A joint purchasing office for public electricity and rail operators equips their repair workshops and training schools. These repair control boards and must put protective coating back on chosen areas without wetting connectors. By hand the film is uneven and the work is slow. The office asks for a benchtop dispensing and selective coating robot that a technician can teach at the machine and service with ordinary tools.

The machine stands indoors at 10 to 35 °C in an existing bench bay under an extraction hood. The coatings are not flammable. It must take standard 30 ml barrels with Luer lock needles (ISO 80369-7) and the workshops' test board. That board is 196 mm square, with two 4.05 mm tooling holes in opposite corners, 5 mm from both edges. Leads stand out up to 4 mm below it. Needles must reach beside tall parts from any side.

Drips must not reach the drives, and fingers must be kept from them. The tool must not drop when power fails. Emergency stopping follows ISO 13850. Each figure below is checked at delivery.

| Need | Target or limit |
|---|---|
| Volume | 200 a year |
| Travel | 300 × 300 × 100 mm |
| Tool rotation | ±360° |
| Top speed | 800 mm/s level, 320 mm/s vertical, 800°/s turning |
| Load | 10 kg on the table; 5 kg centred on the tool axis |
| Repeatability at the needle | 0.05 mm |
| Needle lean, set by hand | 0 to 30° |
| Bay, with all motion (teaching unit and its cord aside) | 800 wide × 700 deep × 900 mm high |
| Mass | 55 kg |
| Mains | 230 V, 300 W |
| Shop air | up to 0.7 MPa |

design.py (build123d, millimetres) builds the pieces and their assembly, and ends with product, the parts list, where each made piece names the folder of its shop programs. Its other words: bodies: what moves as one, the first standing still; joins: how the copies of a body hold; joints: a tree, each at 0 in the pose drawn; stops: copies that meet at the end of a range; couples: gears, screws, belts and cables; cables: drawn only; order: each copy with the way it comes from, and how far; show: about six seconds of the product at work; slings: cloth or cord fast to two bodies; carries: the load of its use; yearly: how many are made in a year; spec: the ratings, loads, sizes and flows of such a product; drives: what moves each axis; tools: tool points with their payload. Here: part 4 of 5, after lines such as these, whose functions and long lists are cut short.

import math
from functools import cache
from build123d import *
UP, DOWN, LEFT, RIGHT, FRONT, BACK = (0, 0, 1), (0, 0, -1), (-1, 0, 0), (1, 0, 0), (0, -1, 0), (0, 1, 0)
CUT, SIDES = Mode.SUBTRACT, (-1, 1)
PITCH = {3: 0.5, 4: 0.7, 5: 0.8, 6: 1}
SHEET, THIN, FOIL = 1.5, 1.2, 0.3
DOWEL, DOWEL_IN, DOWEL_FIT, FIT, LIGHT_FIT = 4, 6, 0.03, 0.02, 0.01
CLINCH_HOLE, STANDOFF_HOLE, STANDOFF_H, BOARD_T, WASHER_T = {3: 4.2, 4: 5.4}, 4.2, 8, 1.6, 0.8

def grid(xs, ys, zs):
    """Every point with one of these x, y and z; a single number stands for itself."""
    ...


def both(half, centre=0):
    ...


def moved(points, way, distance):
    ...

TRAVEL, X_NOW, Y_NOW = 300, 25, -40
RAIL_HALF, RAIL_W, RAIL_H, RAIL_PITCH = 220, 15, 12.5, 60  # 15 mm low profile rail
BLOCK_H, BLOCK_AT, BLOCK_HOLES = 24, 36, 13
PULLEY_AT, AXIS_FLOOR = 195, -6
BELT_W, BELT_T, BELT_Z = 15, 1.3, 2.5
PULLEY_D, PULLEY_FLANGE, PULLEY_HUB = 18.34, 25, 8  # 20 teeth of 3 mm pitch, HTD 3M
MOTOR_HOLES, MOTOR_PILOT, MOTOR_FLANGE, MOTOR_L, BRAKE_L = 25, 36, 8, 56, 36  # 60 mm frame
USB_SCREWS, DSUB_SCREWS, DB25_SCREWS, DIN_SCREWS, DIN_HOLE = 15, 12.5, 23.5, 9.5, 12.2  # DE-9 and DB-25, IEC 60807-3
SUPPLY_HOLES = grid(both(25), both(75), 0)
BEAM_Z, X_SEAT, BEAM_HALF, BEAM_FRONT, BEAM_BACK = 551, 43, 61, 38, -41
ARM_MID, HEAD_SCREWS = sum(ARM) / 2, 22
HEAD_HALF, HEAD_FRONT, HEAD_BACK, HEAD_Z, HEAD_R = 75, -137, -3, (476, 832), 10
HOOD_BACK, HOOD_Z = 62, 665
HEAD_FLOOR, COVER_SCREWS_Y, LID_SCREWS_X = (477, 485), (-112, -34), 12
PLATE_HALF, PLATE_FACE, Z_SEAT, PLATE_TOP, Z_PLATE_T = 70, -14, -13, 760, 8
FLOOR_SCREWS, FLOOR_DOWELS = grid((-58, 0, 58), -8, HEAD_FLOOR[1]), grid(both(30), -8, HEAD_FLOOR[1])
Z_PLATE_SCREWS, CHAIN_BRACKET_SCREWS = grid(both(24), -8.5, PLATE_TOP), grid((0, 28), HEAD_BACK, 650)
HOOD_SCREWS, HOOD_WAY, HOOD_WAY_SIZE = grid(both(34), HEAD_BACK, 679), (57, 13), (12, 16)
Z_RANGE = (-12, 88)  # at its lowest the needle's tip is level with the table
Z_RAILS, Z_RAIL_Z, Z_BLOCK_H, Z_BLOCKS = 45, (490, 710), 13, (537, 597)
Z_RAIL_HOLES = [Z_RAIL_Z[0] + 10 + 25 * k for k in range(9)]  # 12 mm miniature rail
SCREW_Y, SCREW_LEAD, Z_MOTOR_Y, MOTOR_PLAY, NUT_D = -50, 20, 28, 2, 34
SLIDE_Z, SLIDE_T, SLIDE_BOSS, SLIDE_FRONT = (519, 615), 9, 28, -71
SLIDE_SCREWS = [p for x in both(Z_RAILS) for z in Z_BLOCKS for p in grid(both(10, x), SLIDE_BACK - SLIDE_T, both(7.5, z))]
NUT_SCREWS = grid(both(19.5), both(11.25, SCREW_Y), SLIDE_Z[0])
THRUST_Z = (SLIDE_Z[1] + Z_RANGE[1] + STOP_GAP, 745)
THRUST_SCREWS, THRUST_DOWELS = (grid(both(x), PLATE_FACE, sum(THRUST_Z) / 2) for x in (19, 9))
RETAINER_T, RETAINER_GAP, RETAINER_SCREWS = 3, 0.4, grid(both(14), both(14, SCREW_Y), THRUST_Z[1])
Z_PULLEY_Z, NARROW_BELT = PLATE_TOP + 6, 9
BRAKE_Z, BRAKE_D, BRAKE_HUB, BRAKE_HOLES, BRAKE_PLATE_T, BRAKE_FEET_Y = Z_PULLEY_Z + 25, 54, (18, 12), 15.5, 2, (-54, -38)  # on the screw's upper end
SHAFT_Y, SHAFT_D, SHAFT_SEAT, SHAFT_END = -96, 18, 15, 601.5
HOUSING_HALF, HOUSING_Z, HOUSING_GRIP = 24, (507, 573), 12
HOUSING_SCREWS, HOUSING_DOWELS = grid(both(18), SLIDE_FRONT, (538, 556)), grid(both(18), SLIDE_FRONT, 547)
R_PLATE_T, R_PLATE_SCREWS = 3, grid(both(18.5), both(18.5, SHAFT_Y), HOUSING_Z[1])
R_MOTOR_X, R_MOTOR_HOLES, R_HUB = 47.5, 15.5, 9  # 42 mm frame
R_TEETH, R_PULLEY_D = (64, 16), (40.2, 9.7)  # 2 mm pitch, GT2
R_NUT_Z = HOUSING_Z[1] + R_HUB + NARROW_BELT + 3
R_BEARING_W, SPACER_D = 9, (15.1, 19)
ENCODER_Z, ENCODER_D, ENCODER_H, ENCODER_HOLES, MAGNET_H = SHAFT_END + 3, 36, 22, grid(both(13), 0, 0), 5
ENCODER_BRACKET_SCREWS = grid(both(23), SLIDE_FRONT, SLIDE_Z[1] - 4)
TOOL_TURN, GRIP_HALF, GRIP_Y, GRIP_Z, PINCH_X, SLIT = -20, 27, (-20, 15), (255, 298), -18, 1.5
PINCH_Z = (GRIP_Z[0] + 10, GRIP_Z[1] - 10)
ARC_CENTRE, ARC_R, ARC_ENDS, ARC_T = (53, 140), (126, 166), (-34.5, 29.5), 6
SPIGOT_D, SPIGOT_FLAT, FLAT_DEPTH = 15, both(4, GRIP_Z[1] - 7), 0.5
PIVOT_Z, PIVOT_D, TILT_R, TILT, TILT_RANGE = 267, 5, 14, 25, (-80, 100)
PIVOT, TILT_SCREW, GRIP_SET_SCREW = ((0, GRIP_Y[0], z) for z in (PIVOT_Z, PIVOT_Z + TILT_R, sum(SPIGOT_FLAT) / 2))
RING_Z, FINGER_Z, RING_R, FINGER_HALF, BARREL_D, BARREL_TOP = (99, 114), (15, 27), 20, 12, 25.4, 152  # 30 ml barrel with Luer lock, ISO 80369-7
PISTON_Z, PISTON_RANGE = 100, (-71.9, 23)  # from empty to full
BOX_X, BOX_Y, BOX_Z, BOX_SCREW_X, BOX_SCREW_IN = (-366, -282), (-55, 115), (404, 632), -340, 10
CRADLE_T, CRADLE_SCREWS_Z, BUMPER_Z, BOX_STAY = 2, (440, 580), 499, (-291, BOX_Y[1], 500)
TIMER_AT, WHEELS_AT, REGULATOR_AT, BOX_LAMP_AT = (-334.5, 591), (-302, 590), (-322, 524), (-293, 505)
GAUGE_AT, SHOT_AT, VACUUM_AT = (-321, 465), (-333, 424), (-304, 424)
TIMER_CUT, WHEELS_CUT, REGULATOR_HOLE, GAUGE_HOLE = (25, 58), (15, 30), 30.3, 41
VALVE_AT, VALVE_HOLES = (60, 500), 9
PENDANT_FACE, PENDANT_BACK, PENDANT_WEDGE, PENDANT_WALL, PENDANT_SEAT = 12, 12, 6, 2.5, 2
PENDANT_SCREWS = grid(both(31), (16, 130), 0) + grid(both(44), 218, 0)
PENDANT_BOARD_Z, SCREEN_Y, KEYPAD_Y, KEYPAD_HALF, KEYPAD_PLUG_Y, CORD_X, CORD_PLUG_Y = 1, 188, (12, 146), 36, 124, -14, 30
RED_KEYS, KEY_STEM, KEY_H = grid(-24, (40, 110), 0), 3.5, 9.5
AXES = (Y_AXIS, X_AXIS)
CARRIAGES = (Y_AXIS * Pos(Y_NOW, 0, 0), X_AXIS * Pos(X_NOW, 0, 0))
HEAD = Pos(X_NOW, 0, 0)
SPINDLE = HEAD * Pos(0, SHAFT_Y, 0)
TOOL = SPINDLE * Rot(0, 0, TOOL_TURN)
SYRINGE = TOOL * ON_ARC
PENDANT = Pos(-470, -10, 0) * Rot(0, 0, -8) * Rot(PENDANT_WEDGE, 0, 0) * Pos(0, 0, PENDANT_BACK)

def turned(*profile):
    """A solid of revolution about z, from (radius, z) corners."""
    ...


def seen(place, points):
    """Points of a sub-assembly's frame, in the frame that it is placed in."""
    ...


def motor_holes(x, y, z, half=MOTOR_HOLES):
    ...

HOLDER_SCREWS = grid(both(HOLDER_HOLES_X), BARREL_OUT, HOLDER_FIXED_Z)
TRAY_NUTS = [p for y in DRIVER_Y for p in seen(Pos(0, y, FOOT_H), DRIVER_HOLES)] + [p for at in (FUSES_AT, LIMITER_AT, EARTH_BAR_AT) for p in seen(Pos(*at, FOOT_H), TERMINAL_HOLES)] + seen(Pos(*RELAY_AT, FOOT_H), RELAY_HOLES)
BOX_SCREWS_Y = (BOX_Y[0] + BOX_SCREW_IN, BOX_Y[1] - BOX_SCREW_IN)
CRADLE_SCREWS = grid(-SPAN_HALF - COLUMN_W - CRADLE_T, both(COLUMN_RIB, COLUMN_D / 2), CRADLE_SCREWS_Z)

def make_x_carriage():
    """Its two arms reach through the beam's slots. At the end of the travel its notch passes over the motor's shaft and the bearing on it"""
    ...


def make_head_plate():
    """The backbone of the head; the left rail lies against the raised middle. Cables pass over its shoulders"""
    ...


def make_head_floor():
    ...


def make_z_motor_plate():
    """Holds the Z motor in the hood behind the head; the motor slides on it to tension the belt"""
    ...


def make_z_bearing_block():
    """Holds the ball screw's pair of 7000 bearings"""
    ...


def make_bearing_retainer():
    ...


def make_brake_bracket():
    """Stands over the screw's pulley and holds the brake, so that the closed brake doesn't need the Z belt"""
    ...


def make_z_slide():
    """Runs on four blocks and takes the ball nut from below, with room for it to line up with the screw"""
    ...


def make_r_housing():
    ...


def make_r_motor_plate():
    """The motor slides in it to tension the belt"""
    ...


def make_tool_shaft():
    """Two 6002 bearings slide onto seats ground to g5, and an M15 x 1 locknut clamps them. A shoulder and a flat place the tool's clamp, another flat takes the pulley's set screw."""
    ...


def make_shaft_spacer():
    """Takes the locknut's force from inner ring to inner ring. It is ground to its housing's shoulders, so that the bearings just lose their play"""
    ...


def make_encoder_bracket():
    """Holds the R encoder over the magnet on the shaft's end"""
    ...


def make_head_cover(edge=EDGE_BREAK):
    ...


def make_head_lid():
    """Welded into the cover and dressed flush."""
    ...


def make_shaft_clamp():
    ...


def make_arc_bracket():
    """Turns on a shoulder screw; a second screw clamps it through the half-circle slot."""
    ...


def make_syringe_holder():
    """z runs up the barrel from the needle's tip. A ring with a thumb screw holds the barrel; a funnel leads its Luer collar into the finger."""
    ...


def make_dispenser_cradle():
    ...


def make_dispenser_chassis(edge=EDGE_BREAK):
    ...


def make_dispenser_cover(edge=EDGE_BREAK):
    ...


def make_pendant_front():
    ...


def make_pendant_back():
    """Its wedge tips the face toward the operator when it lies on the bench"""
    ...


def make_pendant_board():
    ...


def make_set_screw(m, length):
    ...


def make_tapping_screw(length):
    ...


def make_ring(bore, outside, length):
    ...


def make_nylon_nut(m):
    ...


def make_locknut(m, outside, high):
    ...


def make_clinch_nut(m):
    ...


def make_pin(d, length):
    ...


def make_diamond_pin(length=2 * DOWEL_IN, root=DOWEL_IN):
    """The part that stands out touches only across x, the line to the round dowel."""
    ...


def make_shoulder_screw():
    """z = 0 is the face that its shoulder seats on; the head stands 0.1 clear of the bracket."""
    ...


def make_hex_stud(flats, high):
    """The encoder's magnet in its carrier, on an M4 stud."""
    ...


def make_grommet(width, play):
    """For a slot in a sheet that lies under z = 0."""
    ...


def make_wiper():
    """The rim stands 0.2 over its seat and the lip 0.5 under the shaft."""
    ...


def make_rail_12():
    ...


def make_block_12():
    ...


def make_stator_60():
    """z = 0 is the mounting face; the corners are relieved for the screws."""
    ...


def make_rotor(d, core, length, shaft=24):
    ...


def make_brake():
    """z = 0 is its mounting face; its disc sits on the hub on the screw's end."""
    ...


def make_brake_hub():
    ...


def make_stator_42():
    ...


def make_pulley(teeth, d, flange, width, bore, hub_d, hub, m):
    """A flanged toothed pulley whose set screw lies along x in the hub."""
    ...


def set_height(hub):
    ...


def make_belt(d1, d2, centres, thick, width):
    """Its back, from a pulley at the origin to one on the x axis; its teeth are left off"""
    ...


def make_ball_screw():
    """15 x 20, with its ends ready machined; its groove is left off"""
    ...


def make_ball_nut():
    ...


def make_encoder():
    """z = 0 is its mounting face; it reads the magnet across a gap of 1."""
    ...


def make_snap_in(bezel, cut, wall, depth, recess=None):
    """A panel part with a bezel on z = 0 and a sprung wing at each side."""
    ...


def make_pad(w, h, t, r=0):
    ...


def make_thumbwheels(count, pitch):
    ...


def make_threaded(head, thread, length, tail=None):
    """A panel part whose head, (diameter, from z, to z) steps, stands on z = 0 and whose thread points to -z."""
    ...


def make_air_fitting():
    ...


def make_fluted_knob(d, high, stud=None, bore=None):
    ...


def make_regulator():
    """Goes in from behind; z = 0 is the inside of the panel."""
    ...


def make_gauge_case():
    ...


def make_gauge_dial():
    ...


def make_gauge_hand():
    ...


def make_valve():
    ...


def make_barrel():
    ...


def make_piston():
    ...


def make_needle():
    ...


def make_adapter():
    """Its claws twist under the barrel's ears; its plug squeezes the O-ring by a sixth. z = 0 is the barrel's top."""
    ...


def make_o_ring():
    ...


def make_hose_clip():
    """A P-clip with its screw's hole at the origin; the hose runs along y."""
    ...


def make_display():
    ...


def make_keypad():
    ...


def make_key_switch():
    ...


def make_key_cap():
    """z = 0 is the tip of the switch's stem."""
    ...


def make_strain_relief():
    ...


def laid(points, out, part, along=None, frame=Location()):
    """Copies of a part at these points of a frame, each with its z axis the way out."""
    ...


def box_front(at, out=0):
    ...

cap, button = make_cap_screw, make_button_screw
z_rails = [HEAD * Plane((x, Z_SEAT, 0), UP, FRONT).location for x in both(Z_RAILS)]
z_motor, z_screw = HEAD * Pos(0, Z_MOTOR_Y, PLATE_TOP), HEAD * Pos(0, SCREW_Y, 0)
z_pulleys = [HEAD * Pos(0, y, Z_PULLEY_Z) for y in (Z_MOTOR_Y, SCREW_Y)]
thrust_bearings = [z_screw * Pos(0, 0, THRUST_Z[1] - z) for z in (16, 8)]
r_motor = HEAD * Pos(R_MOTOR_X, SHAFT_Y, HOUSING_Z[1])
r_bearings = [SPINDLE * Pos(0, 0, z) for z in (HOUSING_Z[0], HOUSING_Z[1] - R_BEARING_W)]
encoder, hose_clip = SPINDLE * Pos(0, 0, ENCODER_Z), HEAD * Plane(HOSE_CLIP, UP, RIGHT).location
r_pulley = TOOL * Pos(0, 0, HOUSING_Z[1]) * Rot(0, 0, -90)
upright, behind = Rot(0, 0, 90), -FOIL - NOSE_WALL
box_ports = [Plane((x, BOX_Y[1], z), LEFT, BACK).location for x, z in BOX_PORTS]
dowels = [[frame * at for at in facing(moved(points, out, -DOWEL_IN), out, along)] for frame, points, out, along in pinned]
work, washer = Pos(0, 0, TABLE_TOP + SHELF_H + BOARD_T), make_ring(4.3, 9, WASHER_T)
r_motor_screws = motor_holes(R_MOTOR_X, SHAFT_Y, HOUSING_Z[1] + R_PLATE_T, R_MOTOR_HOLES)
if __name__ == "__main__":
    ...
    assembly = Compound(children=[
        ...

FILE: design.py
        *laid(grid(*HOOD_WAY, HOOD_Z), DOWN, make_grommet(*HOOD_WAY_SIZE), RIGHT, HEAD),  # Hood grommet
        *laid(moved(HOOD_SCREWS, BACK, THIN), BACK, button(4, 8), frame=HEAD),  # Hood floor screw, thread lock
        # head and Z drive
        CARRIAGES[1] * make_x_carriage(),  # X carriage-1
        HEAD * make_head_plate(),  # Head plate-1
        *laid(grid(both(HEAD_SCREWS), PLATE_FACE + 4.5, both(ARM_MID, BEAM_Z)), FRONT, cap(4, 16), frame=HEAD),  # Head plate screw
        *[at * make_pin(DOWEL, 2 * DOWEL_IN) for at, _ in dowels],  # Dowel
        *[at * make_diamond_pin() for _, at in dowels],  # Diamond pin
        HEAD * make_head_floor(),  # Head floor-1
        *laid(moved(FLOOR_SCREWS, DOWN, 3.5), DOWN, cap(4, 10), frame=HEAD),  # Head floor screw
        SPINDLE * Pos(0, 0, HEAD_FLOOR[1] - 4) * make_wiper(),  # Shaft wiper-1
        *[at * make_rail_12() for at in z_rails],  # Rail 12
        *[at * Pos(z, 0, 0) * make_block_12() for at in z_rails for z in Z_BLOCKS],  # Rail block 12
        *laid(grid(both(Z_RAILS), Z_SEAT - 3.5, Z_RAIL_HOLES), FRONT, cap(3, 12), frame=HEAD),  # Z rail screw
        HEAD * make_z_slide(),  # Z slide-1
        *laid(SLIDE_SCREWS, FRONT, cap(3, 12), frame=HEAD),  # Z slide screw
        HEAD * make_z_bearing_block(),  # Z bearing block-1
        *laid(moved(THRUST_SCREWS, BACK, 5.5), BACK, cap(5, 16), frame=HEAD),  # Bearing block screw
        *[at * make_ring(10, 15.1, 8) for at in thrust_bearings],  # Thrust bearing inner
        *[at * make_ring(15.7, 26, 8) for at in thrust_bearings],  # Thrust bearing outer
        HEAD * make_bearing_retainer(),  # Bearing retainer-1
        *laid(moved(RETAINER_SCREWS, UP, RETAINER_T), UP, button(3, 8), frame=HEAD),  # Retainer screw, thread lock
        z_screw * make_ball_screw(),  # Ball screw-1
        z_screw * Pos(0, 0, SLIDE_Z[0]) * make_ball_nut(),  # Ball nut-1
        *laid(moved(NUT_SCREWS, DOWN, 10), DOWN, cap(5, 20), frame=HEAD),  # Ball nut screw
        z_screw * Pos(0, 0, THRUST_Z[1]) * make_locknut(10, 15.5, 8),  # Screw locknut-1
        z_screw * Pos(0, 0, HEAD_FLOOR[1] - 5) * make_ring(8, 10.6, 5),  # Foot bearing inner-1
        z_screw * Pos(0, 0, HEAD_FLOOR[1] - 5) * make_ring(11, 16, 5),  # Foot bearing outer-1
        HEAD * make_z_motor_plate(),  # Z motor plate-1
        *laid(moved(Z_PLATE_SCREWS, UP, Z_PLATE_T), UP, cap(4, 16), frame=HEAD),  # Z motor plate screw, thread lock
        z_motor * make_stator_60(),  # Z motor-1
        z_motor * make_rotor(8, 36, 34),  # Z rotor-1
        *laid(motor_holes(0, 0, Z_PLATE_T), UP, washer, frame=z_motor),  # Z motor washer
        *laid(motor_holes(0, 0, -MOTOR_FLANGE), DOWN, cap(4, 25), frame=z_motor),  # Z motor screw
        *laid(motor_holes(0, 0, Z_PLATE_T + WASHER_T), UP, make_nylon_nut(4), frame=z_motor),  # Z motor nut
        *[at * make_pulley(20, PULLEY_D, PULLEY_FLANGE, NARROW_BELT, 8, 18, PULLEY_HUB, 4) for at in z_pulleys],  # Z pulley
        z_pulleys[1] * Pos(0, 0, PULLEY_HUB + 1.5) * upright * make_belt(PULLEY_D, PULLEY_D, Z_MOTOR_Y - SCREW_Y, BELT_T, NARROW_BELT),  # Z belt-1
        z_screw * Pos(0, 0, BRAKE_Z - 4) * make_brake_hub(),  # Brake hub-1
        z_screw * Pos(8.5, 0, BRAKE_Z - 4 + set_height(BRAKE_HUB[1])) * Rot(0, 90, 0) * make_set_screw(4, 5),  # Brake hub screw, thread lock-1
        HEAD * make_brake_bracket(),  # Brake bracket-1
        z_screw * Pos(0, 0, BRAKE_Z) * make_brake(),  # Z brake-1
        *laid(motor_holes(0, SCREW_Y, BRAKE_Z - BRAKE_PLATE_T, BRAKE_HOLES), DOWN, button(3, 6), frame=HEAD),  # Brake screw, thread lock
        *[screw for s in SIDES for screw in laid(grid(s * (SLIDE_BOSS + BRAKE_PLATE_T), BRAKE_FEET_Y, sum(THRUST_Z) / 2), (s, 0, 0), button(4, 8), frame=HEAD)],  # Brake bracket screw, thread lock
        HEAD * make_head_cover(),  # Head cover-1
        HEAD * make_head_lid(),  # Head lid-1
        *[screw for s in SIDES for screw in laid(grid(s * HEAD_HALF, COVER_SCREWS_Y, sum(HEAD_FLOOR) / 2), (s, 0, 0), button(3, 6), frame=HEAD)] + laid(grid(both(LID_SCREWS_X), HOOD_BACK, PLATE_TOP + Z_PLATE_T / 2), BACK, button(3, 6), frame=HEAD),  # Head cover screw, thread lock
        hose_clip * make_hose_clip(),  # Hose clip-1
        hose_clip * Pos(0, 0, 1.6) * button(3, 6),  # Hose clip screw, thread lock-1
        hose_clip * Pos(0, 0, -THIN) * Rot(180, 0, 0) * make_clinch_nut(3),  # Head cover nut-1
        # R drive
        HEAD * make_r_housing(),  # R housing-1
        *laid(moved(HOUSING_SCREWS, FRONT, HOUSING_GRIP), FRONT, cap(4, 20), frame=HEAD),  # R housing screw
        *[at * make_ring(15, 20.4, R_BEARING_W) for at in r_bearings],  # Shaft bearing inner
        *[at * make_ring(21, 32, R_BEARING_W) for at in r_bearings],  # Shaft bearing outer
        r_bearings[0] * Pos(0, 0, R_BEARING_W) * make_shaft_spacer(),  # Shaft spacer-1
        TOOL * make_tool_shaft(),  # Tool shaft-1
        HEAD * make_r_motor_plate(),  # R motor plate-1
        *laid(r_motor_screws, UP, make_ring(3.2, 9, 1), frame=HEAD),  # R motor washer
        *laid(moved(R_PLATE_SCREWS, UP, R_PLATE_T) + moved(r_motor_screws, UP, 1), UP, cap(3, 8), frame=HEAD),  # R plate screw, thread lock
        r_motor * make_stator_42(),  # R motor-1
        r_motor * make_rotor(5, 26, 26),  # R rotor-1
        r_motor * Pos(0, 0, 3) * make_pulley(R_TEETH[1], R_PULLEY_D[1], 14, NARROW_BELT, 5, 14, R_HUB - 3, 3),  # R motor pulley-1
        r_motor * Pos(6, 0, 3 + set_height(R_HUB - 3)) * Rot(0, 90, 0) * make_set_screw(3, 4),  # R motor set screw, thread lock-1
        r_pulley * make_pulley(R_TEETH[0], R_PULLEY_D[0], 44, NARROW_BELT, SHAFT_SEAT, 27, R_HUB, 4),  # R shaft pulley-1
        r_pulley * Pos(SHAFT_SEAT / 2 + 4.5, 0, set_height(R_HUB)) * Rot(0, 90, 0) * make_set_screw(4, 5),  # Pulley set screw, thread lock-5
        SPINDLE * Pos(0, 0, HOUSING_Z[1] + R_HUB + 1.5) * make_belt(*R_PULLEY_D, R_MOTOR_X, 0.8, NARROW_BELT),  # R belt-1
        SPINDLE * Pos(0, 0, R_NUT_Z) * make_locknut(15, 25, 5),  # Shaft locknut-1
        SPINDLE * Pos(0, 0, SHAFT_END) * make_hex_stud(12, MAGNET_H),  # Encoder magnet, thread lock-1

        HEAD * make_encoder_bracket(),  # Encoder bracket-1
        encoder * make_encoder(),  # R encoder-1
        *laid(moved(ENCODER_HOLES, DOWN, SHEET), DOWN, button(3, 6), frame=encoder) + laid(moved(ENCODER_BRACKET_SCREWS, FRONT, SHEET), FRONT, button(3, 6), frame=HEAD),  # Encoder screw, thread lock
        # tool
        TOOL * make_shaft_clamp(),  # Shaft clamp-1
        *laid(grid(PINCH_X, GRIP_Y[1] - 5.5, PINCH_Z), BACK, cap(5, 20), frame=TOOL),  # Pinch screw, thread lock
        *laid(grid(0, FLAT_DEPTH - SPIGOT_D / 2 - 10, GRIP_SET_SCREW[2]), FRONT, make_set_screw(4, 10), frame=TOOL),  # Clamp set screw, thread lock
        TOOL * make_arc_bracket(),  # Arc bracket-1
        *laid([PIVOT], FRONT, make_shoulder_screw(), frame=TOOL),  # Pivot screw, thread lock
        *laid(moved([TILT_SCREW], FRONT, ARC_T), FRONT, washer, frame=TOOL),  # Tilt washer
        *laid(moved([TILT_SCREW], FRONT, ARC_T + WASHER_T), FRONT, cap(4, 14), frame=TOOL),  # Tilt screw
        SYRINGE * make_syringe_holder(),  # Syringe holder-1
        *laid(HOLDER_SCREWS, FRONT, cap(4, 12), frame=SYRINGE),  # Holder screw, thread lock
        *laid(grid(0, -BARREL_D / 2 - 12, sum(RING_Z) / 2), FRONT, make_fluted_knob(20, 9, (5, 12)), frame=SYRINGE),  # Thumb screw
        SYRINGE * make_barrel(),  # Syringe barrel-1
        SYRINGE * Pos(0, 0, PISTON_Z) * make_piston(),  # Syringe piston-1
        SYRINGE * make_needle(),  # Needle-1
        SYRINGE * Pos(0, 0, BARREL_TOP) * make_adapter(),  # Barrel adapter-1
        SYRINGE * Pos(0, 0, BARREL_TOP - 8.7) * make_o_ring(),  # Adapter O-ring-1
        # dispenser
        Location() * make_dispenser_cradle(),  # Dispenser cradle-1
        *laid(CRADLE_SCREWS, LEFT, button(4, 8)),  # Cradle screw
        Location() * make_dispenser_chassis(),  # Dispenser chassis-1
        Location() * make_dispenser_cover(),  # Dispenser cover-1
        *laid(grid(BOX_SCREW_X, BOX_SCREWS_Y, BOX_Z[1] - 2 * THIN), DOWN, make_clinch_nut(3)) + laid(grid(BOX_SCREW_X, BOX_SCREWS_Y, BOX_Z[0] + 2 * THIN), UP, make_clinch_nut(3)) + laid(moved([BOX_STAY], FRONT, THIN), FRONT, make_clinch_nut(3)),  # Dispenser nut
        *laid(grid(BOX_SCREW_X, BOX_SCREWS_Y, BOX_Z[1]), UP, button(3, 6)) + laid(grid(BOX_SCREW_X, BOX_SCREWS_Y, BOX_Z[0] - CRADLE_T), DOWN, button(3, 6)) + laid(moved([BOX_STAY], BACK, CRADLE_T), BACK, button(3, 6)),  # Dispenser screw
        *laid(grid(BOX_X[1], (BOX_Y[0] + 14, BOX_Y[1] - 14), BUMPER_Z), LEFT, turned((0, -7), (8.4, -7), (10, 0), (0, 0))),  # Dispenser foot
        box_front(TIMER_AT) * upright * make_snap_in((62, 29), TIMER_CUT[::-1], THIN, 55, (50, 17, 1)),  # Timer-1
        box_front(TIMER_AT, 1) * upright * make_pad(50, 17, 0.8),  # Timer display-1
        box_front(WHEELS_AT) * upright * make_snap_in((33, 18), WHEELS_CUT[::-1], THIN, 28, (26, 6, 1.5)),  # Time selector-1
        box_front(WHEELS_AT, 0.5) * upright * make_thumbwheels(4, 6.5),  # Time wheels-1
        box_front(REGULATOR_AT, -THIN) * make_regulator(),  # Regulator-1
        box_front(REGULATOR_AT, 10 - THIN) * make_fluted_knob(29, 18, bore=(12, 10)),  # Regulator knob-1
        box_front(REGULATOR_AT) * make_locknut(30, 41, 6),  # Regulator nut-1
        box_front(GAUGE_AT) * make_gauge_case(),  # Gauge-1
        box_front(GAUGE_AT, 2) * make_gauge_dial(),  # Gauge dial-1
        box_front(GAUGE_AT, 3) * Rot(0, 0, -45) * make_gauge_hand(),  # Gauge hand-1
        box_front(GAUGE_AT, -THIN - 5) * make_locknut(40, 47, 5),  # Gauge nut-1
        box_front(VACUUM_AT) * make_threaded(((19, 0, 4), (8, 4, 7), (16, 7, 15)), 12, 12, (11, 45)),  # Vacuum ejector-1
        Plane((BOX_X[1] - THIN, *VALVE_AT), BACK, LEFT).location * make_valve(),  # Solenoid valve-1
        *laid(grid(BOX_X[1], VALVE_AT[0], both(VALVE_HOLES, VALVE_AT[1])), RIGHT, button(3, 6)),  # Valve screw
        *[at * make_air_fitting() for at in box_ports[1:]],  # Air fitting
        # pendant
        PENDANT * make_pendant_back(),  # Pendant back-1
        PENDANT * make_pendant_front(),  # Pendant front-1
        PENDANT * Pos(0, 0, PENDANT_BOARD_Z) * make_pendant_board(),  # Pendant board-1
        PENDANT * Pos(0, SCREEN_Y, PENDANT_BOARD_Z + BOARD_T) * make_display(),  # Pendant display-1
        PENDANT * Pos(0, SCREEN_Y, PENDANT_BOARD_Z + BOARD_T + 7) * make_pad(70, 42, 0.8),  # Pendant screen-1
        PENDANT * Pos(0, 0, PENDANT_FACE - 0.6) * make_keypad(),  # Pendant keypad-1
        *laid(moved(RED_KEYS, UP, PENDANT_BOARD_Z + BOARD_T), UP, make_key_switch(), RIGHT, PENDANT),  # Pendant key
        *laid(moved(RED_KEYS, UP, PENDANT_BOARD_Z + BOARD_T + KEY_H), UP, make_key_cap(), RIGHT, PENDANT),  # Pendant key cap
        *laid(moved(PENDANT_SCREWS, UP, PENDANT_BOARD_Z - PENDANT_SEAT), DOWN, make_tapping_screw(9.5), frame=PENDANT),  # Pendant screw
        *laid(grid(CORD_X, 0, 0), FRONT, make_strain_relief(), frame=PENDANT),  # Strain relief-1
    ])


def made(folder, material, finish):
    return {"folder": folder, "material": material, "finish": finish}


def unit(name, finish, grams, material="steel C45", **more):
    return {"bought": name, "finish": finish, "material": material, "grams": grams, **more}


def threads(points, way, d, depth, pitch=None, male=False):
    return [{"male": male, "d": d, "pitch": pitch or PITCH[d], "from": list(a), "to": list(b)} for a, b in zip(points, moved(points, way, depth))]


def male(d, pitch, z0, z1):
    return threads([(0, 0, z0)], UP, d, z1 - z0, pitch, True)


def female(d, pitch, z0, z1):
    return threads([(0, 0, z0)], UP, d, z1 - z0, pitch)


def hub_thread(bore, hub_d, hub, m=4):
    return threads([(hub_d / 2, 0, set_height(hub))], LEFT, m, (hub_d - bore) / 2)


ALU, PROFILE, CAST, STEEL = "aluminium 6061-T6", "aluminium 6063-T6", "aluminium A356", "steel DC01"
WHITE, CHAMPAGNE, BRIGHT, DARK, BLACK, ZINC, ANODISED = "#ecece8 paint", "#c4a888 paint", "aluminium", "#1c1c1e paint", "black plastic", "zinc steel", "black anodised aluminium"
GUIDE_15, GUIDE_12 = "linear guide, 15 mm profile rail 440 long with two short blocks", "linear guide, 12 mm miniature profile rail 220 long with two blocks"
AXIS_MOTOR, LIFT_MOTOR = "five-phase stepper motor, 60 mm frame, 1.3 N m, 24 V 2.8 A, with long shaft", "five-phase stepper motor, 60 mm frame, 1.3 N m, 24 V 2.8 A"
BRAKE = "spring-applied brake 54 x 36, 0.8 N m, 24 V, with hub for an 8 mm shaft"
SMALL_MOTOR, BALL_SCREW, THRUST = "five-phase stepper motor, 42 mm frame, 0.4 N m, 24 V 1.8 A", "ball screw 15 x 20 with flanged nut", "angular contact ball bearing 7000, 10 x 26 x 8"
PUSH, START = "push button 16 mm, round, 24 V", "push button 16 mm, square, lit, two NO contacts, 24 V"
STOP = "emergency stop button 22 mm, one-piece short body with solder tags, two NC contacts, 24 V 3 A"  # IEC 60947-5-5, of the EAO 84 kind: no contact blocks stand behind it
MODE, MAINS, SELECTOR = "rocker switch 21 x 15, snap-in, 24 V", "mains rocker switch 21 x 15, snap-in, two-pole, 250 V 6 A", "thumbwheel switch, 2 digits, snap-in"
TIMER, WHEELS, REGULATOR = "panel timer 24 V 2 W with LED display, snap-in", "thumbwheel switch, 4 digits, snap-in", "air pressure regulator 0.7 MPa, panel mount"
GAUGE, DISPLAY, FLANGED = "pressure gauge 40 mm, 0.7 MPa, panel mount", "graphic LCD module 128 x 64, 5 V", "flanged ball bearing MF148 ZZ, 8 x 14 x 4"
LOCKED = {"Pulley set screw", "R motor set screw", "Clamp set screw", "Pivot screw", "Pinch screw", "Holder screw", "Jack screw", "Clamp plate screw", "Belt clamp screw", "Flag screw", "Home switch screw",
          "Motor screw", "Z motor plate screw", "R plate screw", "Retainer screw", "Head cover screw", "Chain bracket screw", "Hood floor screw",
          "Pulley bracket screw", "Encoder screw", "Encoder magnet", "Hose clip screw", "Brake screw", "Brake bracket screw", "Brake hub screw"}


def named(name):
    """Screws that turn, shake, or clamp through rubber or plastic go in with thread lock."""
    return f"{name}, thread lock" if name in LOCKED else name


SCREWS = {
    "ISO4762 M3x8": ["R plate screw"], "ISO4762 M3x12": ["Z rail screw", "Z slide screw"],
    "ISO4762 M4x10": ["Block screw", "Fixture screw", "Head floor screw"], "ISO4762 M4x12": ["Tensioner screw", "Belt clamp screw", "Holder screw"], "ISO4762 M4x14": ["Motor screw", "Tilt screw"],
    "ISO4762 M4x16": ["Rail screw", "Head plate screw", "Z motor plate screw"], "ISO4762 M4x20": ["End block screw", "R housing screw", "Pulley bracket screw"], "ISO4762 M4x25": ["Z motor screw"], "ISO4017 M4x20": ["Jack screw"],
    "ISO4762 M5x16": ["Front panel screw", "Bearing block screw"], "ISO4762 M5x20": ["Ball nut screw", "Pinch screw"], "ISO4762 M5x30": ["Table screw"], "ISO4762 M6x20": ["Column bolt", "Beam bolt"],
    "ISO7380 M3x6": ["Shell screw", "Strip screw", "Socket screw", "Driver screw", "Board screw", "Flag screw", "Rear cover screw", "Head cover screw", "Encoder screw", "Hose clip screw", "Valve screw", "Dispenser screw", "Brake screw"],
    "ISO7380 M3x8": ["USB screw", "Home switch screw", "Front cover screw", "Retainer screw"], "ISO7380 M3x10": ["Chain screw"], "ISO7380 M3x12": ["Clamp plate screw"], "ISO7380 M3x16": ["Fan screw"],
    "ISO7380 M4x6": ["Supply screw", "Chain tray screw", "Earth screw"], "ISO7380 M4x8": ["Bottom screw", "Rear panel screw", "Column cap screw", "Hood floor screw", "Cradle screw", "Brake bracket screw"], "ISO7380 M4x10": ["Chain bracket screw"],
    "ISO4026 M4x5": ["Pulley set screw", "Brake hub screw"], "ISO4026 M3x4": ["R motor set screw"], "ISO4026 M4x10": ["Clamp set screw"], "TAPPING 2.9x9.5": ["Pendant screw"], "ISO2338 4x12": ["Dowel"], "ISO2338 4x14": ["Board pin"],
    "ISO7089 M4": ["Tensioner washer", "Z motor washer", "Tilt washer"], "ISO10511 M3": ["Fan nut", "Chain nut"], "ISO10511 M4": ["Z motor nut"],
    "CLINCH M3": ["Tray nut", "Dispenser nut", "Head cover nut"], "CLINCH M4": ["Rear cover nut"], "STANDOFF M3x8": ["Standoff"], "STUD M4x12": ["Earth stud"], "ISO4032 M4": ["Earth nut"],
    "DIN6799 4": ["Idler clip"], "ORING 19x2": ["Adapter O-ring"], "FOOT 20x7": ["Dispenser foot"],
    "BEARING 685": ["Idler bearing inner", "Idler bearing outer"], "BEARING 688": ["Foot bearing inner", "Foot bearing outer"], "BEARING 6002": ["Shaft bearing inner", "Shaft bearing outer"],
}
PIECES = {
    "Base frame": made("base_frame", CAST, BRIGHT), "Front panel": made("front_panel", CAST, WHITE),
    "Panel overlay": made("panel_overlay", "PET", "#f0f0ee plastic"), "Legend strip": made("legend_strip", "PET", "#e8141e plastic"),
    "Left shell": made("left_shell", STEEL, WHITE), "Right shell": made("right_shell", STEEL, WHITE), "Cover strip": made("cover_strip", STEEL, WHITE),
    "Bottom panel": made("bottom_panel", STEEL, ZINC), "Rear panel": made("rear_panel", STEEL, ZINC),
    "Y end block": made("y_end_block", ALU, BRIGHT), "X end block": made("x_end_block", ALU, ANODISED), "Tensioner": made("tensioner", ALU, BRIGHT),
    "Idler axle": made("idler_axle", "alloy steel 42CrMo4", "blackened steel"), "Belt clamp": made("belt_clamp", ALU, BRIGHT), "Clamp plate": made("clamp_plate", ALU, BRIGHT),
    "Home flag": made("home_flag", STEEL, ZINC), "Z flag": made("z_flag", STEEL, ZINC),
    "Saddle": made("saddle", ALU, BRIGHT), "Table riser": made("table_riser", ALU, BRIGHT), "Table plate": made("table_plate", ALU, BRIGHT), "Board fixture": made("board_fixture", ALU, BRIGHT),
    "Column": made("column", PROFILE, CHAMPAGNE), "Column cap": made("column_cap", "aluminium 5052-H32", CHAMPAGNE), "Beam": made("beam", PROFILE, CHAMPAGNE),
    "Beam front cover": made("beam_front_cover", "aluminium 5052-H32", CHAMPAGNE), "Beam rear cover": made("beam_rear_cover", STEEL, CHAMPAGNE),
    "Chain tray": made("chain_tray", STEEL, DARK), "Chain bracket": made("chain_bracket", "structural steel S355", DARK),
    "X carriage": made("x_carriage", ALU, ANODISED), "Head plate": made("head_plate", ALU, ANODISED), "Head floor": made("head_floor", ALU, BRIGHT),
    "Z motor plate": made("z_motor_plate", ALU, BRIGHT), "Z bearing block": made("z_bearing_block", ALU, BRIGHT), "Bearing retainer": made("bearing_retainer", STEEL, ZINC),
    "Brake bracket": made("brake_bracket", "aluminium 5052-H32", BRIGHT),
    "Z slide": made("z_slide", ALU, BRIGHT), "R housing": made("r_housing", ALU, BRIGHT), "R motor plate": made("r_motor_plate", STEEL, ZINC),
    "Tool shaft": {**made("tool_shaft", "hardened shaft steel", "chrome"), "threads": male(SHAFT_SEAT, 1, R_NUT_Z, SHAFT_END)}, "Encoder bracket": made("encoder_bracket", STEEL, ZINC),
    "Head cover": made("head_cover", STEEL, "#e4e4de paint"), "Head lid": made("head_lid", STEEL, "#e4e4de paint"), "Hood floor": made("hood_floor", STEEL, ZINC),
    "Shaft clamp": made("shaft_clamp", ALU, BRIGHT), "Arc bracket": made("arc_bracket", ALU, BRIGHT), "Syringe holder": made("syringe_holder", ALU, BRIGHT),
    "Dispenser cradle": made("dispenser_cradle", STEEL, WHITE), "Dispenser chassis": made("dispenser_chassis", STEEL, "#c4c4c2 paint"), "Dispenser cover": made("dispenser_cover", STEEL, "#625e88 paint"),
    "Pendant front": made("pendant_front", "PA12", "#e2e2de paint"), "Pendant back": made("pendant_back", "PA12", "#e2e2de paint"),
    "Motion board": made("motion_board", "FR4", "green"), "IO board": made("io_board", "FR4", "green"), "Pendant board": made("pendant_board", "FR4", "green"),
    "Pulley bracket": made("pulley_bracket", ALU, BRIGHT), "Shaft spacer": made("shaft_spacer", "steel C45", "blackened steel"),
    **{named(name): {"bought": standard} for standard, names in SCREWS.items() for name in names},
    "Foot": unit("rubber foot 28 x 20 with M6 stud", "black rubber", 18, "rubber", threads=male(6, 1, 0, 10)),
    **dict.fromkeys(("Buffer", "Shell pad"), unit("polyurethane buffer 10 x 20 with M4 stud", "black rubber", 4, "TPU", threads=male(4, 0.7, -6, 0))),
    "Axis buffer": unit("polyurethane buffer 12 x 20 with M4 stud", "black rubber", 5, "TPU", threads=male(4, 0.7, -6, 0)),
    "Foot washer": unit("shim washer DIN 988, 6 x 12 x 1.5", ZINC, 1), "R motor washer": unit("heavy washer DIN 7349, 3.2 x 9 x 1", ZINC, 0.4),
    "Board rest": unit("rest button DIN 6321 A, 6 x 5, shank 4 n6", "steel", 2), "Board diamond pin": unit("diamond locating pin 4 m6 x 14, relieved over the last 3, hardened and ground", "steel", 1),
    named("Pivot screw"): unit("shoulder screw 5 x 6 with M4 x 7 thread and hexagon socket", "stainless steel", 3, "stainless steel 304", threads=male(4, 0.7, -7, 0)),
    "Pulley bearing inner": unit(FLANGED, "steel", 0.9, "bearing steel 100Cr6"), "Pulley bearing outer": unit(FLANGED, "steel", 1.5, "bearing steel 100Cr6"),
    "Rear cover grommet": unit("oval grommet for a slot 54 x 18 in 1.2 sheet", "black rubber", 3, "rubber EPDM"), "Hood grommet": unit("oval grommet for a slot 28 x 12 in 1.2 sheet", "black rubber", 1, "rubber EPDM"),
    "Rail 15": unit(GUIDE_15, "steel", 550), "Rail block 15": unit(GUIDE_15, "steel", 95, threads=threads(grid(0, both(BLOCK_HOLES), BLOCK_H), DOWN, 4, 6)),
    "Rail 12": unit(GUIDE_12, "steel", 143), "Rail block 12": unit(GUIDE_12, "steel", 36, threads=threads(grid(both(7.5), both(10), Z_BLOCK_H), DOWN, 3, 3.5)),
    "Axis motor": unit(AXIS_MOTOR, DARK, 600), "Axis rotor": unit(AXIS_MOTOR, "steel", 250),
    "Z motor": unit(LIFT_MOTOR, DARK, 600), "Z rotor": unit(LIFT_MOTOR, "steel", 250),
    "Z brake": unit(BRAKE, DARK, 330, threads=threads(motor_holes(0, 0, 0, BRAKE_HOLES), UP, 3, 5)), "Brake hub": unit(BRAKE, "steel", 20, threads=hub_thread(8, *BRAKE_HUB)),
    "R motor": unit(SMALL_MOTOR, DARK, 260, threads=threads(motor_holes(0, 0, 0, R_MOTOR_HOLES), DOWN, 3, 4.5)), "R rotor": unit(SMALL_MOTOR, "steel", 100),
    "Axis pulley": unit("timing pulley HTD 3M, 20 teeth, for 15 mm belt, bore 8", BRIGHT, 14, ALU, threads=hub_thread(8, 18, PULLEY_HUB)),
    "Idler": unit("timing pulley HTD 3M, 20 teeth, for 15 mm belt, without hub, bored 11 N7 at both ends", BRIGHT, 8, ALU),
    "Z pulley": unit("timing pulley HTD 3M, 20 teeth, for 9 mm belt, bore 8", BRIGHT, 11, ALU, threads=hub_thread(8, 18, PULLEY_HUB)),
    "R motor pulley": unit("timing pulley GT2, 16 teeth, for 9 mm belt, bore 5", BRIGHT, 4, ALU, threads=hub_thread(5, 14, R_HUB - 3, 3)),
    "R shaft pulley": unit("timing pulley GT2, 64 teeth, for 9 mm belt, bore 15", BRIGHT, 44, ALU, threads=hub_thread(SHAFT_SEAT, 27, R_HUB)),
    "Axis belt": unit("endless toothed belt HTD 3M, 3 mm pitch, 15 wide, 840 long", "black rubber", 30, "rubber CR"),
    "Z belt": unit("toothed belt HTD 3M, 3 mm pitch, 9 wide, 216 long", "black rubber", 5, "rubber CR"),
    "R belt": unit("toothed belt GT2, 2 mm pitch, 9 wide, 180 long", "black rubber", 2, "rubber CR"),
    "Ball screw": unit(BALL_SCREW, "steel", 360, threads=male(10, 1, THRUST_Z[1], THRUST_Z[1] + 10)), "Ball nut": unit(BALL_SCREW, "steel", 300),
    "Thrust bearing inner": unit(THRUST, "steel", 6, "bearing steel 100Cr6"), "Thrust bearing outer": unit(THRUST, "steel", 13, "bearing steel 100Cr6"),
    "Screw locknut": unit("bearing locknut M10 x 1, self-locking", "blackened steel", 6, threads=female(10, 1, 0, 8)),
    "Shaft locknut": unit("bearing locknut M15 x 1, self-locking", "blackened steel", 11, threads=female(15, 1, 0, 5)),
    "Shaft wiper": unit("wiper ring 18 x 24 x 4", "black rubber", 1, "rubber NBR"),
    "Home switch": unit("slotted optical home switch, upright, 5 to 24 V, NPN, with plug-in lead", BLACK, 4, "PBT-GF30"),
    "Axis home switch": unit("slotted optical home switch, flat, 5 to 24 V, NPN, with plug-in lead", BLACK, 4, "PBT-GF30"),
    "R encoder": unit("multi-turn absolute magnetic kit encoder 36 mm, without battery, RS-485, 5 V, with plug-in lead", DARK, 40, ALU, threads=threads(ENCODER_HOLES, UP, 3, 6)),
    named("Encoder magnet"): unit("encoder magnet in a hexagon carrier 12 x 5 with M4 stud", "steel", 5, "stainless steel 304", threads=male(4, 0.7, -6, 0)),
    "Cable chain": unit("cable chain 15 x 37, pitch 20, R48", BLACK, 100, "PA6-GF30"),
    "Chain end": unit("end bracket with tie-wrap comb for a 15 x 37 cable chain", BLACK, 5, "PA6"),
    "Idler spacer": unit("spacer sleeve 5.2 x 7 x 8", ZINC, 1),
    "Hose clip": unit("P-clip for a 4 mm hose", "white plastic", 1, "PA6"),
    "Power supply": unit("enclosed power supply, 100 to 240 V AC, 24 V 12.5 A, 300 W", BRIGHT, 760, ALU, threads=threads(SUPPLY_HOLES, UP, 4, 6)),
    "Stepper driver": unit("five-phase microstepping driver, 24 V, 2.8 A a phase", DARK, 150, ALU),
    "Stop relay": unit("dual-channel safety relay, 24 V 2 W, force-guided, monitored reset, two instant and two 0.5 s delayed contacts of 6 A", "#e8c020 plastic", 190, "PA6 V0"),
    "Fuse block": unit("fuse block with negative bus, 24 V, four fuses: 2 x T6.3A, 2 x T2A", BLACK, 50, "PBT-GF30 V0"),
    "Inrush limiter": unit("NTC inrush limiter, two channels of 2.5 ohm, 24 V 8 A", BLACK, 35, "PBT-GF30 V0"),
    "Mains inlet": unit("IEC 60320 C14 inlet with fuse T4A and filter, snap-in, 250 V", BLACK, 55, "PA6 V0"),
    "Fan": unit("fan 40 x 40 x 10, 24 V 1 W", BLACK, 15, "PBT-GF30"),
    "Earth lug": unit("ring terminal M4 for an earth wire", "brass", 0.7, "brass C260"), "Earth washer": unit("serrated lock washer DIN 6798 A 4.3", ZINC, 0.2, "spring steel"),
    "Earth bar": unit("earth terminal bar, 7 ways", "brass", 36, "brass C360"),
    "Lamp": unit("LED panel lamp M6 x 0.5, 24 V", "#7a3038 plastic", 1, "PC", threads=male(6, 0.5, -10, 0)), "Lamp nut": unit("panel nut M6 x 0.5", "nickel", 1, "brass C360", threads=female(6, 0.5, 0, 3)),
    "Diamond pin": unit("diamond locating pin 4 m6 x 12, hardened and ground", "steel", 1),
    "Purge button": unit(PUSH, "#3a3630 plastic", 8, "PA6", threads=male(16, 1, -12, 0)), "Purge cap": unit(PUSH, "#e8c020 plastic", 1, "PC"),
    "Start button": unit(START, BLACK, 9, "PA6", threads=male(16, 1, -12, 0)), "Start cap": unit(START, "#109060 plastic", 1, "PC"),
    "Button nut": unit("panel nut M16 x 1", BLACK, 1, "PA6", threads=female(16, 1, 0, 3)),
    "Program selector": unit(SELECTOR, BLACK, 10, "PA6"), "Selector wheels": unit(SELECTOR, "#b0b0b0 plastic", 1, "PA6"),
    "Mode switch": unit(MODE, BLACK, 4, "PA6"), "Mode rocker": unit(MODE, "#d02838 plastic", 1, "PC"),
    "Mains switch": unit(MAINS, BLACK, 5, "PA6 V0"), "Mains rocker": unit(MAINS, "#b01828 plastic", 1, "PC V0"),
    "Stop collar": unit("yellow legend collar 46 mm for a 22 mm stop button", "#f0d010 plastic", 2, "PC"),
    "Emergency stop button": unit(STOP, "#a01820 plastic", 22, "PA6", threads=male(22, 1, -14, 0)), "Emergency stop head": unit(STOP, "#e81828 plastic", 12, "PC"),
    "Stop button nut": unit("panel nut M22 x 1", BLACK, 2, "PA6", threads=female(22, 1, 0, 4)),
    "USB socket": unit("USB A panel socket with lead", BLACK, 12, "PVC", threads=threads(grid(both(USB_SCREWS), 0, 0), DOWN, 3, 6)),
    "Serial socket": unit("D-sub socket DE-9 with lead", "#55555f paint", 8), "Foot switch socket": unit("mini-DIN panel socket with lead", "#404044 paint", 6),
    "IO socket": unit("D-sub socket DB-25 with lead and tapped flange", ZINC, 16, threads=threads(grid(both(DB25_SCREWS), 0, 3), DOWN, 3, 3)),
    "Jack post": unit("D-sub jack post M3", "nickel", 1, "brass C360", threads=male(3, 0.5, -5, 0)),
    "M12 socket": unit("M12 panel socket, 5 poles, 4 A", "nickel", 14, "brass C360", threads=male(12, 1, -10, 0) + male(12, 1, 3, 11)),
    "M12 plug": unit("M12 cable plug, 5 poles, 4 A", BLACK, 14, "PA6", threads=female(12, 1, 0, 8)),
    "M8 socket": unit("M8 panel socket, 3 poles, 3 A", "nickel", 8, "brass C360", threads=male(8, 1, -10, 0) + male(8, 1, 3, 11)),
    "M8 plug": unit("M8 cable plug, 3 poles, 3 A", BLACK, 7, "PA6", threads=female(8, 1, 0, 8)), "M8 nut": unit("panel nut M8 x 1", "nickel", 1, "brass C360", threads=female(8, 1, 0, 3)),
    "Panel nut": unit("panel nut M12 x 1", "nickel", 2, "brass C360", threads=female(12, 1, 0, 3)),
    "Thumb screw": unit("knurled thumb screw M5 x 12", BLACK, 6, threads=male(5, 0.8, -12, 0)),
    "Syringe barrel": unit("dispensing barrel 30 ml with Luer lock", "#e0e0e8 plastic", 12, "PP", threads=female(7, 2.5, FINGER_Z[1] - 8, FINGER_Z[1] - 2)),
    "Syringe piston": unit("wiper piston for a 30 ml barrel", "white plastic", 2, "HDPE"),
    "Needle": unit("dispensing needle 19 G with Luer lock hub", "stainless steel", 1, "stainless steel 304", threads=male(7, 2.5, FINGER_Z[1] - 8, FINGER_Z[1] - 2)),
    "Barrel adapter": unit("twist-lock air adapter for a 30 ml barrel", "#10a050 plastic", 14, "acetal (POM)"),
    "Timer": unit(TIMER, "#2a2a28 plastic", 60, "ABS V0"), "Timer display": unit(TIMER, "#601820 plastic", 2, "PC"),
    "Time selector": unit(WHEELS, BLACK, 14, "PA6"), "Time wheels": unit(WHEELS, "#d0d4d8 plastic", 1, "PA6"),
    "Regulator": unit(REGULATOR, BRIGHT, 150, "aluminium A380", threads=male(30, 1.5, 0, 10)), "Regulator knob": unit(REGULATOR, BLACK, 10, "acetal (POM)"),
    "Regulator nut": unit("panel nut M30 x 1.5", BLACK, 5, "acetal (POM)", threads=female(30, 1.5, 0, 6)),
    "Gauge": unit(GAUGE, "#55555c paint", 60, threads=male(40, 1, -12, 0)), "Gauge dial": unit(GAUGE, "#d4d8ec paint", 3, ALU), "Gauge hand": unit(GAUGE, DARK, 0.2, ALU),
    "Gauge nut": unit("panel nut M40 x 1", BLACK, 3, "acetal (POM)", threads=female(40, 1, 0, 5)),
    "Vacuum ejector": unit("vacuum ejector with needle valve, panel mount", "nickel", 45, "brass C360", threads=male(12, 1, -12, 0)),
    "Solenoid valve": unit("3/2 solenoid valve, 24 V 2.5 W, 0.7 MPa", BLACK, 70, ALU, threads=threads(grid(0, both(VALVE_HOLES), 0), UP, 3, 6)),
    "Air fitting": unit("bulkhead push-in air fitting M12 x 1", "nickel", 16, "brass C360", threads=male(12, 1, -16, 0)),
    "Pendant display": unit(DISPLAY, BLACK, 35, "ABS"), "Pendant screen": unit(DISPLAY, "#7858e8 plastic", 6, "glass"),
    "Pendant keypad": unit("membrane keypad, 23 keys, self-adhesive, with tail", "#262626 plastic", 8, "PET"),
    "Pendant key": unit("tactile switch 6 x 6 x 9.5, for a board", BLACK, 0.4, "PA6"), "Pendant key cap": unit("push-on cap for a 6 mm tactile switch", "#f04830 plastic", 0.3, "ABS"),
    "Strain relief": unit("ribbed strain relief, moulded on the 5 mm cord", "black rubber", 6, "TPE"),
    "Workpiece board": unit("circuit board being coated", "#2c4a3c plastic", 110, "FR4", prop=True),
    **{f"Workpiece {kind}": unit(f"{kind} of the board being coated", f"{colour} plastic", 3, "PBT-GF30", prop=True) for kind, colour in (
        ("chip", "#18181a"), ("capacitor", "#22262e"), ("choke", "#e0b030"), ("heat sink", "#c0c0c8"), ("terminal", "#2858b0"), ("jack", "#d84850"), ("socket", "#d4d0b8"))},
}


def each(name, first, last=None):
    """each("Foot", 4) is Foot-1 to Foot-4; each("Foot", 3, 4) is Foot-3 and Foot-4."""
    return [f"{named(name)}-{k}" for k in (range(first, last + 1) if last else range(1, first + 1))]


def nth(k, *names):
    return [f"{named(name)}-{k}" for name in names]


def share(k, **counts):
    """The k-th set of copies of pieces that come in sets: share(2, Flag_screw=2) is Flag screw-3 and Flag screw-4."""
    return [copy for name, n in counts.items() for copy in each(name.replace("_", " "), n * (k - 1) + 1, n * k)]


def put(way, travel, *copies, **more):
    names = [name for c in copies for name in ([c] if isinstance(c, str) else c)]
    return {"put": names, "from": [round(v, 5) for v in way], "travel": travel, **more}


def led(path, *copies):
    return {"put": list(copies), "path": [list(move) for move in path]}


def group(name, first, *steps):
    return {"group": name, "steps": [{"put": [first] if isinstance(first, str) else first}, *steps]}


def way_in(frame, way):
    return tuple(Vector(seen(frame, [way])[0]) - frame.position)


def bearing(kind, k):
    return nth(k, f"{kind} bearing inner", f"{kind} bearing outer")


def pins(k):
    return nth(k, "Dowel", "Diamond pin")


def earth(k, fastener="Earth nut", first=1):
    """The k-th earth lug, its lock washer and what tightens them, in the order that they go on."""
    return *nth(k, "Earth lug", "Earth washer"), *nth(k + 1 - first, fastener)


BRACKET_SCREWS = share(1, Chain_bracket_screw=2, Hood_floor_screw=2)
WORK = [copy for kind, n in (("chip", 10), ("capacitor", 10), ("choke", 2), ("heat sink", 1), ("terminal", 3), ("jack", 2), ("socket", 6)) for copy in each(f"Workpiece {kind}", n)]
CARRIED = dict(Rail_block_15=4, Block_screw=8, Belt_clamp=1, Clamp_plate=1, Clamp_plate_screw=2, Belt_clamp_screw=2, Home_flag=1, Flag_screw=2)
BODIES = {
    "frame": ["Base frame-1"],
    "table": share(1, **CARRIED) + nth(1, "Saddle", "Table plate", "Board fixture", "Board pin", "Board diamond pin", "Workpiece board") + share(1, Table_riser=2, Table_screw=4, Fixture_screw=3, Board_rest=4) + pins(5) + pins(6) + WORK,
    "head": share(2, **CARRIED) + each("Buffer", 2) + share(3, Home_switch_screw=2) + share(2, Chain_end=1, Chain_screw=2, Chain_nut=2) + [pin for k in (1, 2, 4) for pin in pins(k)]
    + nth(1, "X carriage", "Head plate", "Head floor", "Shaft wiper", "Z bearing block", "Bearing retainer", "Foot bearing outer", "Z motor plate", "Z motor", "Z belt", "Head cover", "Head lid", "Hose clip", "Hose clip screw", "Head cover nut", "Chain bracket", "Hood floor", "Hood grommet", "Home switch")
    + share(1, Head_plate_screw=4, Head_floor_screw=3, Rail_12=2, Z_rail_screw=18, Bearing_block_screw=2, Thrust_bearing_outer=2, Retainer_screw=4, Z_motor_plate_screw=2, Head_cover_screw=6)
    + share(1, Z_motor_washer=4, Z_motor_screw=4, Z_motor_nut=4, Brake_bracket=1, Z_brake=1, Brake_screw=4, Brake_bracket_screw=4) + BRACKET_SCREWS,
    "slide": nth(1, "Z slide", "Ball nut", "R housing", "R motor plate", "R motor", "R belt", "Z flag", "Encoder bracket", "R encoder") + share(3, Flag_screw=2) + each("Encoder screw", 4) + pins(3)
    + share(1, Rail_block_12=4, Z_slide_screw=16, Ball_nut_screw=4, R_housing_screw=4, Shaft_bearing_outer=2, R_plate_screw=8, R_motor_washer=4),
    "shaft": nth(1, "Tool shaft", "Shaft spacer", "R shaft pulley", "Shaft locknut", "Encoder magnet", "Shaft clamp", "Clamp set screw", "Pivot screw", "Tilt washer", "Tilt screw")
    + nth(5, "Pulley set screw") + share(1, Shaft_bearing_inner=2, Pinch_screw=2),
    "syringe": nth(1, "Arc bracket", "Syringe holder", "Thumb screw", "Syringe barrel", "Needle", "Barrel adapter", "Adapter O-ring") + each("Holder screw", 2),
    "piston": ["Syringe piston-1"],
    **{f"{axis} rotor": nth(k, "Axis rotor", "Axis pulley", "Pulley set screw", "Pulley bearing inner") for k, axis in enumerate("YX", 1)},
    **{f"{axis} idler": share(k, Idler=1, Idler_bearing_outer=2) for k, axis in enumerate("YX", 1)},
    "Z rotor": ["Z rotor-1", "Z pulley-1", *nth(3, "Pulley set screw")],
    "ball screw": ["Ball screw-1", "Z pulley-2", *nth(4, "Pulley set screw"), "Brake hub-1", *nth(1, "Brake hub screw"), "Screw locknut-1", "Foot bearing inner-1"] + each("Thrust bearing inner", 2),
    "R rotor": nth(1, "R rotor", "R motor pulley", "R motor set screw"),
}


def joint(name, kind, on, moves, frame, at, axis, span=None, **more):
    return {"name": name, "type": kind, "on": on, "moves": moves, "at": list(seen(frame, [at])[0]), "axis": list(way_in(frame, axis)), **({"range": list(span)} if span else {}), **more}


JOINTS = [
    joint("Y", "slide", "frame", "table", CARRIAGES[0], (0, 0, RAIL_H / 2), RIGHT, both(TRAVEL / 2, -Y_NOW)),
    joint("X", "slide", "frame", "head", CARRIAGES[1], (0, 0, RAIL_H / 2), RIGHT, both(TRAVEL / 2, -X_NOW)),
    joint("Z", "slide", "head", "slide", HEAD, (0, SCREW_Y, SLIDE_Z[0]), UP, Z_RANGE),
    # The tool sweeps a radius of up to 172, by its tilt. With the head more than 90 from the middle, the controller keeps the syringe out of the rear quarter on that side, where the column stands, and on the left the dispenser
    joint("R", "hinge", "slide", "shaft", SPINDLE, (0, 0, HOUSING_Z[0]), UP, both(360)),
    joint("tilt", "hinge", "shaft", "syringe", TOOL, PIVOT, BACK, TILT_RANGE, holds_by=["Shaft clamp-1", "Arc bracket-1"], after={"X": TRAVEL / 2 - X_NOW, "Z": 40}),  # set by hand, beside the table
    joint("piston", "slide", "syringe", "piston", SYRINGE, (0, 0, PISTON_Z), UP, PISTON_RANGE, holds_by=["Syringe piston-1", "Syringe barrel-1"]),  # air pushes it; its lip holds it between shots
    *[joint(f"{name} {wheel}", "hinge", "frame", f"{name} {wheel}", axis, (x, 0, BELT_Z), UP) for name, axis in zip("YX", AXES) for wheel, x in (("rotor", PULLEY_AT), ("idler", -PULLEY_AT))],
    joint("ball screw", "hinge", "head", "ball screw", HEAD, (0, SCREW_Y, THRUST_Z[1]), UP),
    joint("Z rotor", "hinge", "head", "Z rotor", HEAD, (0, Z_MOTOR_Y, PLATE_TOP), UP),
    joint("R rotor", "hinge", "slide", "R rotor", HEAD, (R_MOTOR_X, SHAFT_Y, HOUSING_Z[1]), UP),
]
BELT_LEAD = 60
COUPLES = [
    *[{"follows": f"{name} rotor", "drive": name, "ratio": -360 / BELT_LEAD, "between": nth(k, "Axis pulley", "Belt clamp"), "belt": f"Axis belt-{k}"} for k, name in enumerate("YX", 1)],
    *[{"follows": f"{name} idler", "drive": f"{name} rotor", "between": nth(k, "Idler", "Axis pulley"), "belt": f"Axis belt-{k}"} for k, name in enumerate("YX", 1)],
    {"follows": "ball screw", "drive": "Z", "ratio": -360 / SCREW_LEAD, "between": nth(1, "Ball screw", "Ball nut"), "unit": True},
    {"follows": "Z rotor", "drive": "ball screw", "between": each("Z pulley", 2), "belt": "Z belt-1"},
    {"follows": "R rotor", "drive": "R", "between": nth(1, "R motor pulley", "R shaft pulley"), "belt": "R belt-1"},
]
JOINS = [
    *[[a, b, "glue"] for a, b in (("Panel overlay-1", "Front panel-1"), ("Legend strip-1", "Front panel-1"), ("Pendant keypad-1", "Pendant front-1"),
                                  ("Dispenser foot-1", "Dispenser chassis-1"), ("Dispenser foot-2", "Dispenser chassis-1"))],
    ["Timer display-1", "Timer-1", "glue"], ["Gauge dial-1", "Gauge-1", "glue"], ["Gauge hand-1", "Gauge-1", "press"], ["Regulator knob-1", "Regulator-1", "press"],  # within bought units, as they are sold
    *[["Adapter O-ring-1", copy, "press"] for copy in nth(1, "Barrel adapter", "Syringe barrel")],  # its squeeze keeps the twist lock from turning, and lets go by hand
    *[["Cable chain-1", copy, "snap"] for copy in each("Chain end", 2)],
    *[[copy, "Front panel-1", "snap"] for copy in nth(1, "Program selector", "Mode switch", "Mains switch")],
    *[[copy, "Dispenser chassis-1", "snap"] for copy in nth(1, "Timer", "Time selector")],
    ["Mains inlet-1", "Rear panel-1", "snap"], ["Head lid-1", "Head cover-1", "weld"], ["Shaft wiper-1", "Head floor-1", "press"],
    # Nuts, studs and standoffs in sheet are self-clinching: as they are pressed in, the sheet flows into their undercuts
    *[[copy, "Dispenser chassis-1", "press"] for copy in each("Dispenser nut", 5)],
    *[[copy, "Bottom panel-1", "press"] for copy in share(1, Tray_nut=len(TRAY_NUTS), Standoff=8, Earth_stud=1)],
    *[[f"Earth stud-{k}", host, "press"] for k, host in enumerate(nth(1, "Left shell", "Right shell", "Rear panel"), 2)],
    *[[copy, "Beam rear cover-1", "press"] for copy in each("Rear cover nut", 3)], ["Head cover nut-1", "Head cover-1", "press"],
    # Interference fits
    *[[*nth(k, "Idler axle", "Tensioner"), "press"] for k in (1, 2)],
    *[[copy, f"Idler-{k}", "press"] for k in (1, 2) for copy in share(k, Idler_bearing_outer=2)],
    *[[copy, host, "press"] for k, host in enumerate(nth(1, "X carriage", "Head plate", "Z slide", "Head plate"), 1) for copy in pins(k)],
    *[[copy, riser, "press"] for k in (5, 6) for copy, riser in zip(pins(k), each("Table riser", 2))],
    *[[copy, host, "press"] for k, host in enumerate(nth(1, "Base frame", "Base frame", "Beam", "Beam"), 7) for copy in pins(k)],
    *[[copy, "Board fixture-1", "press"] for copy in nth(1, "Board pin", "Board diamond pin")],
    *[[copy, "Table plate-1", "press"] for copy in each("Board rest", 4)],
    *[[*nth(k, "Pulley bearing outer", "Pulley bracket"), "press"] for k in (1, 2)],
    *[[copy, "R housing-1", "press"] for copy in each("Shaft bearing outer", 2)],
    ["Foot bearing outer-1", "Head floor-1", "press"],
    *[[copy, "Pendant board-1", "solder"] for copy in share(1, Pendant_display=1, Pendant_key=2)], *[[*nth(k, "Pendant key cap", "Pendant key"), "press"] for k in (1, 2)],
    *[[copy, "Workpiece board-1", "solder"] for copy in WORK],
    *[["Workpiece board-1", copy, "rests"] for copy in nth(1, "Board fixture", "Board rest")],  # the two pins in its tooling holes keep it from sliding
]
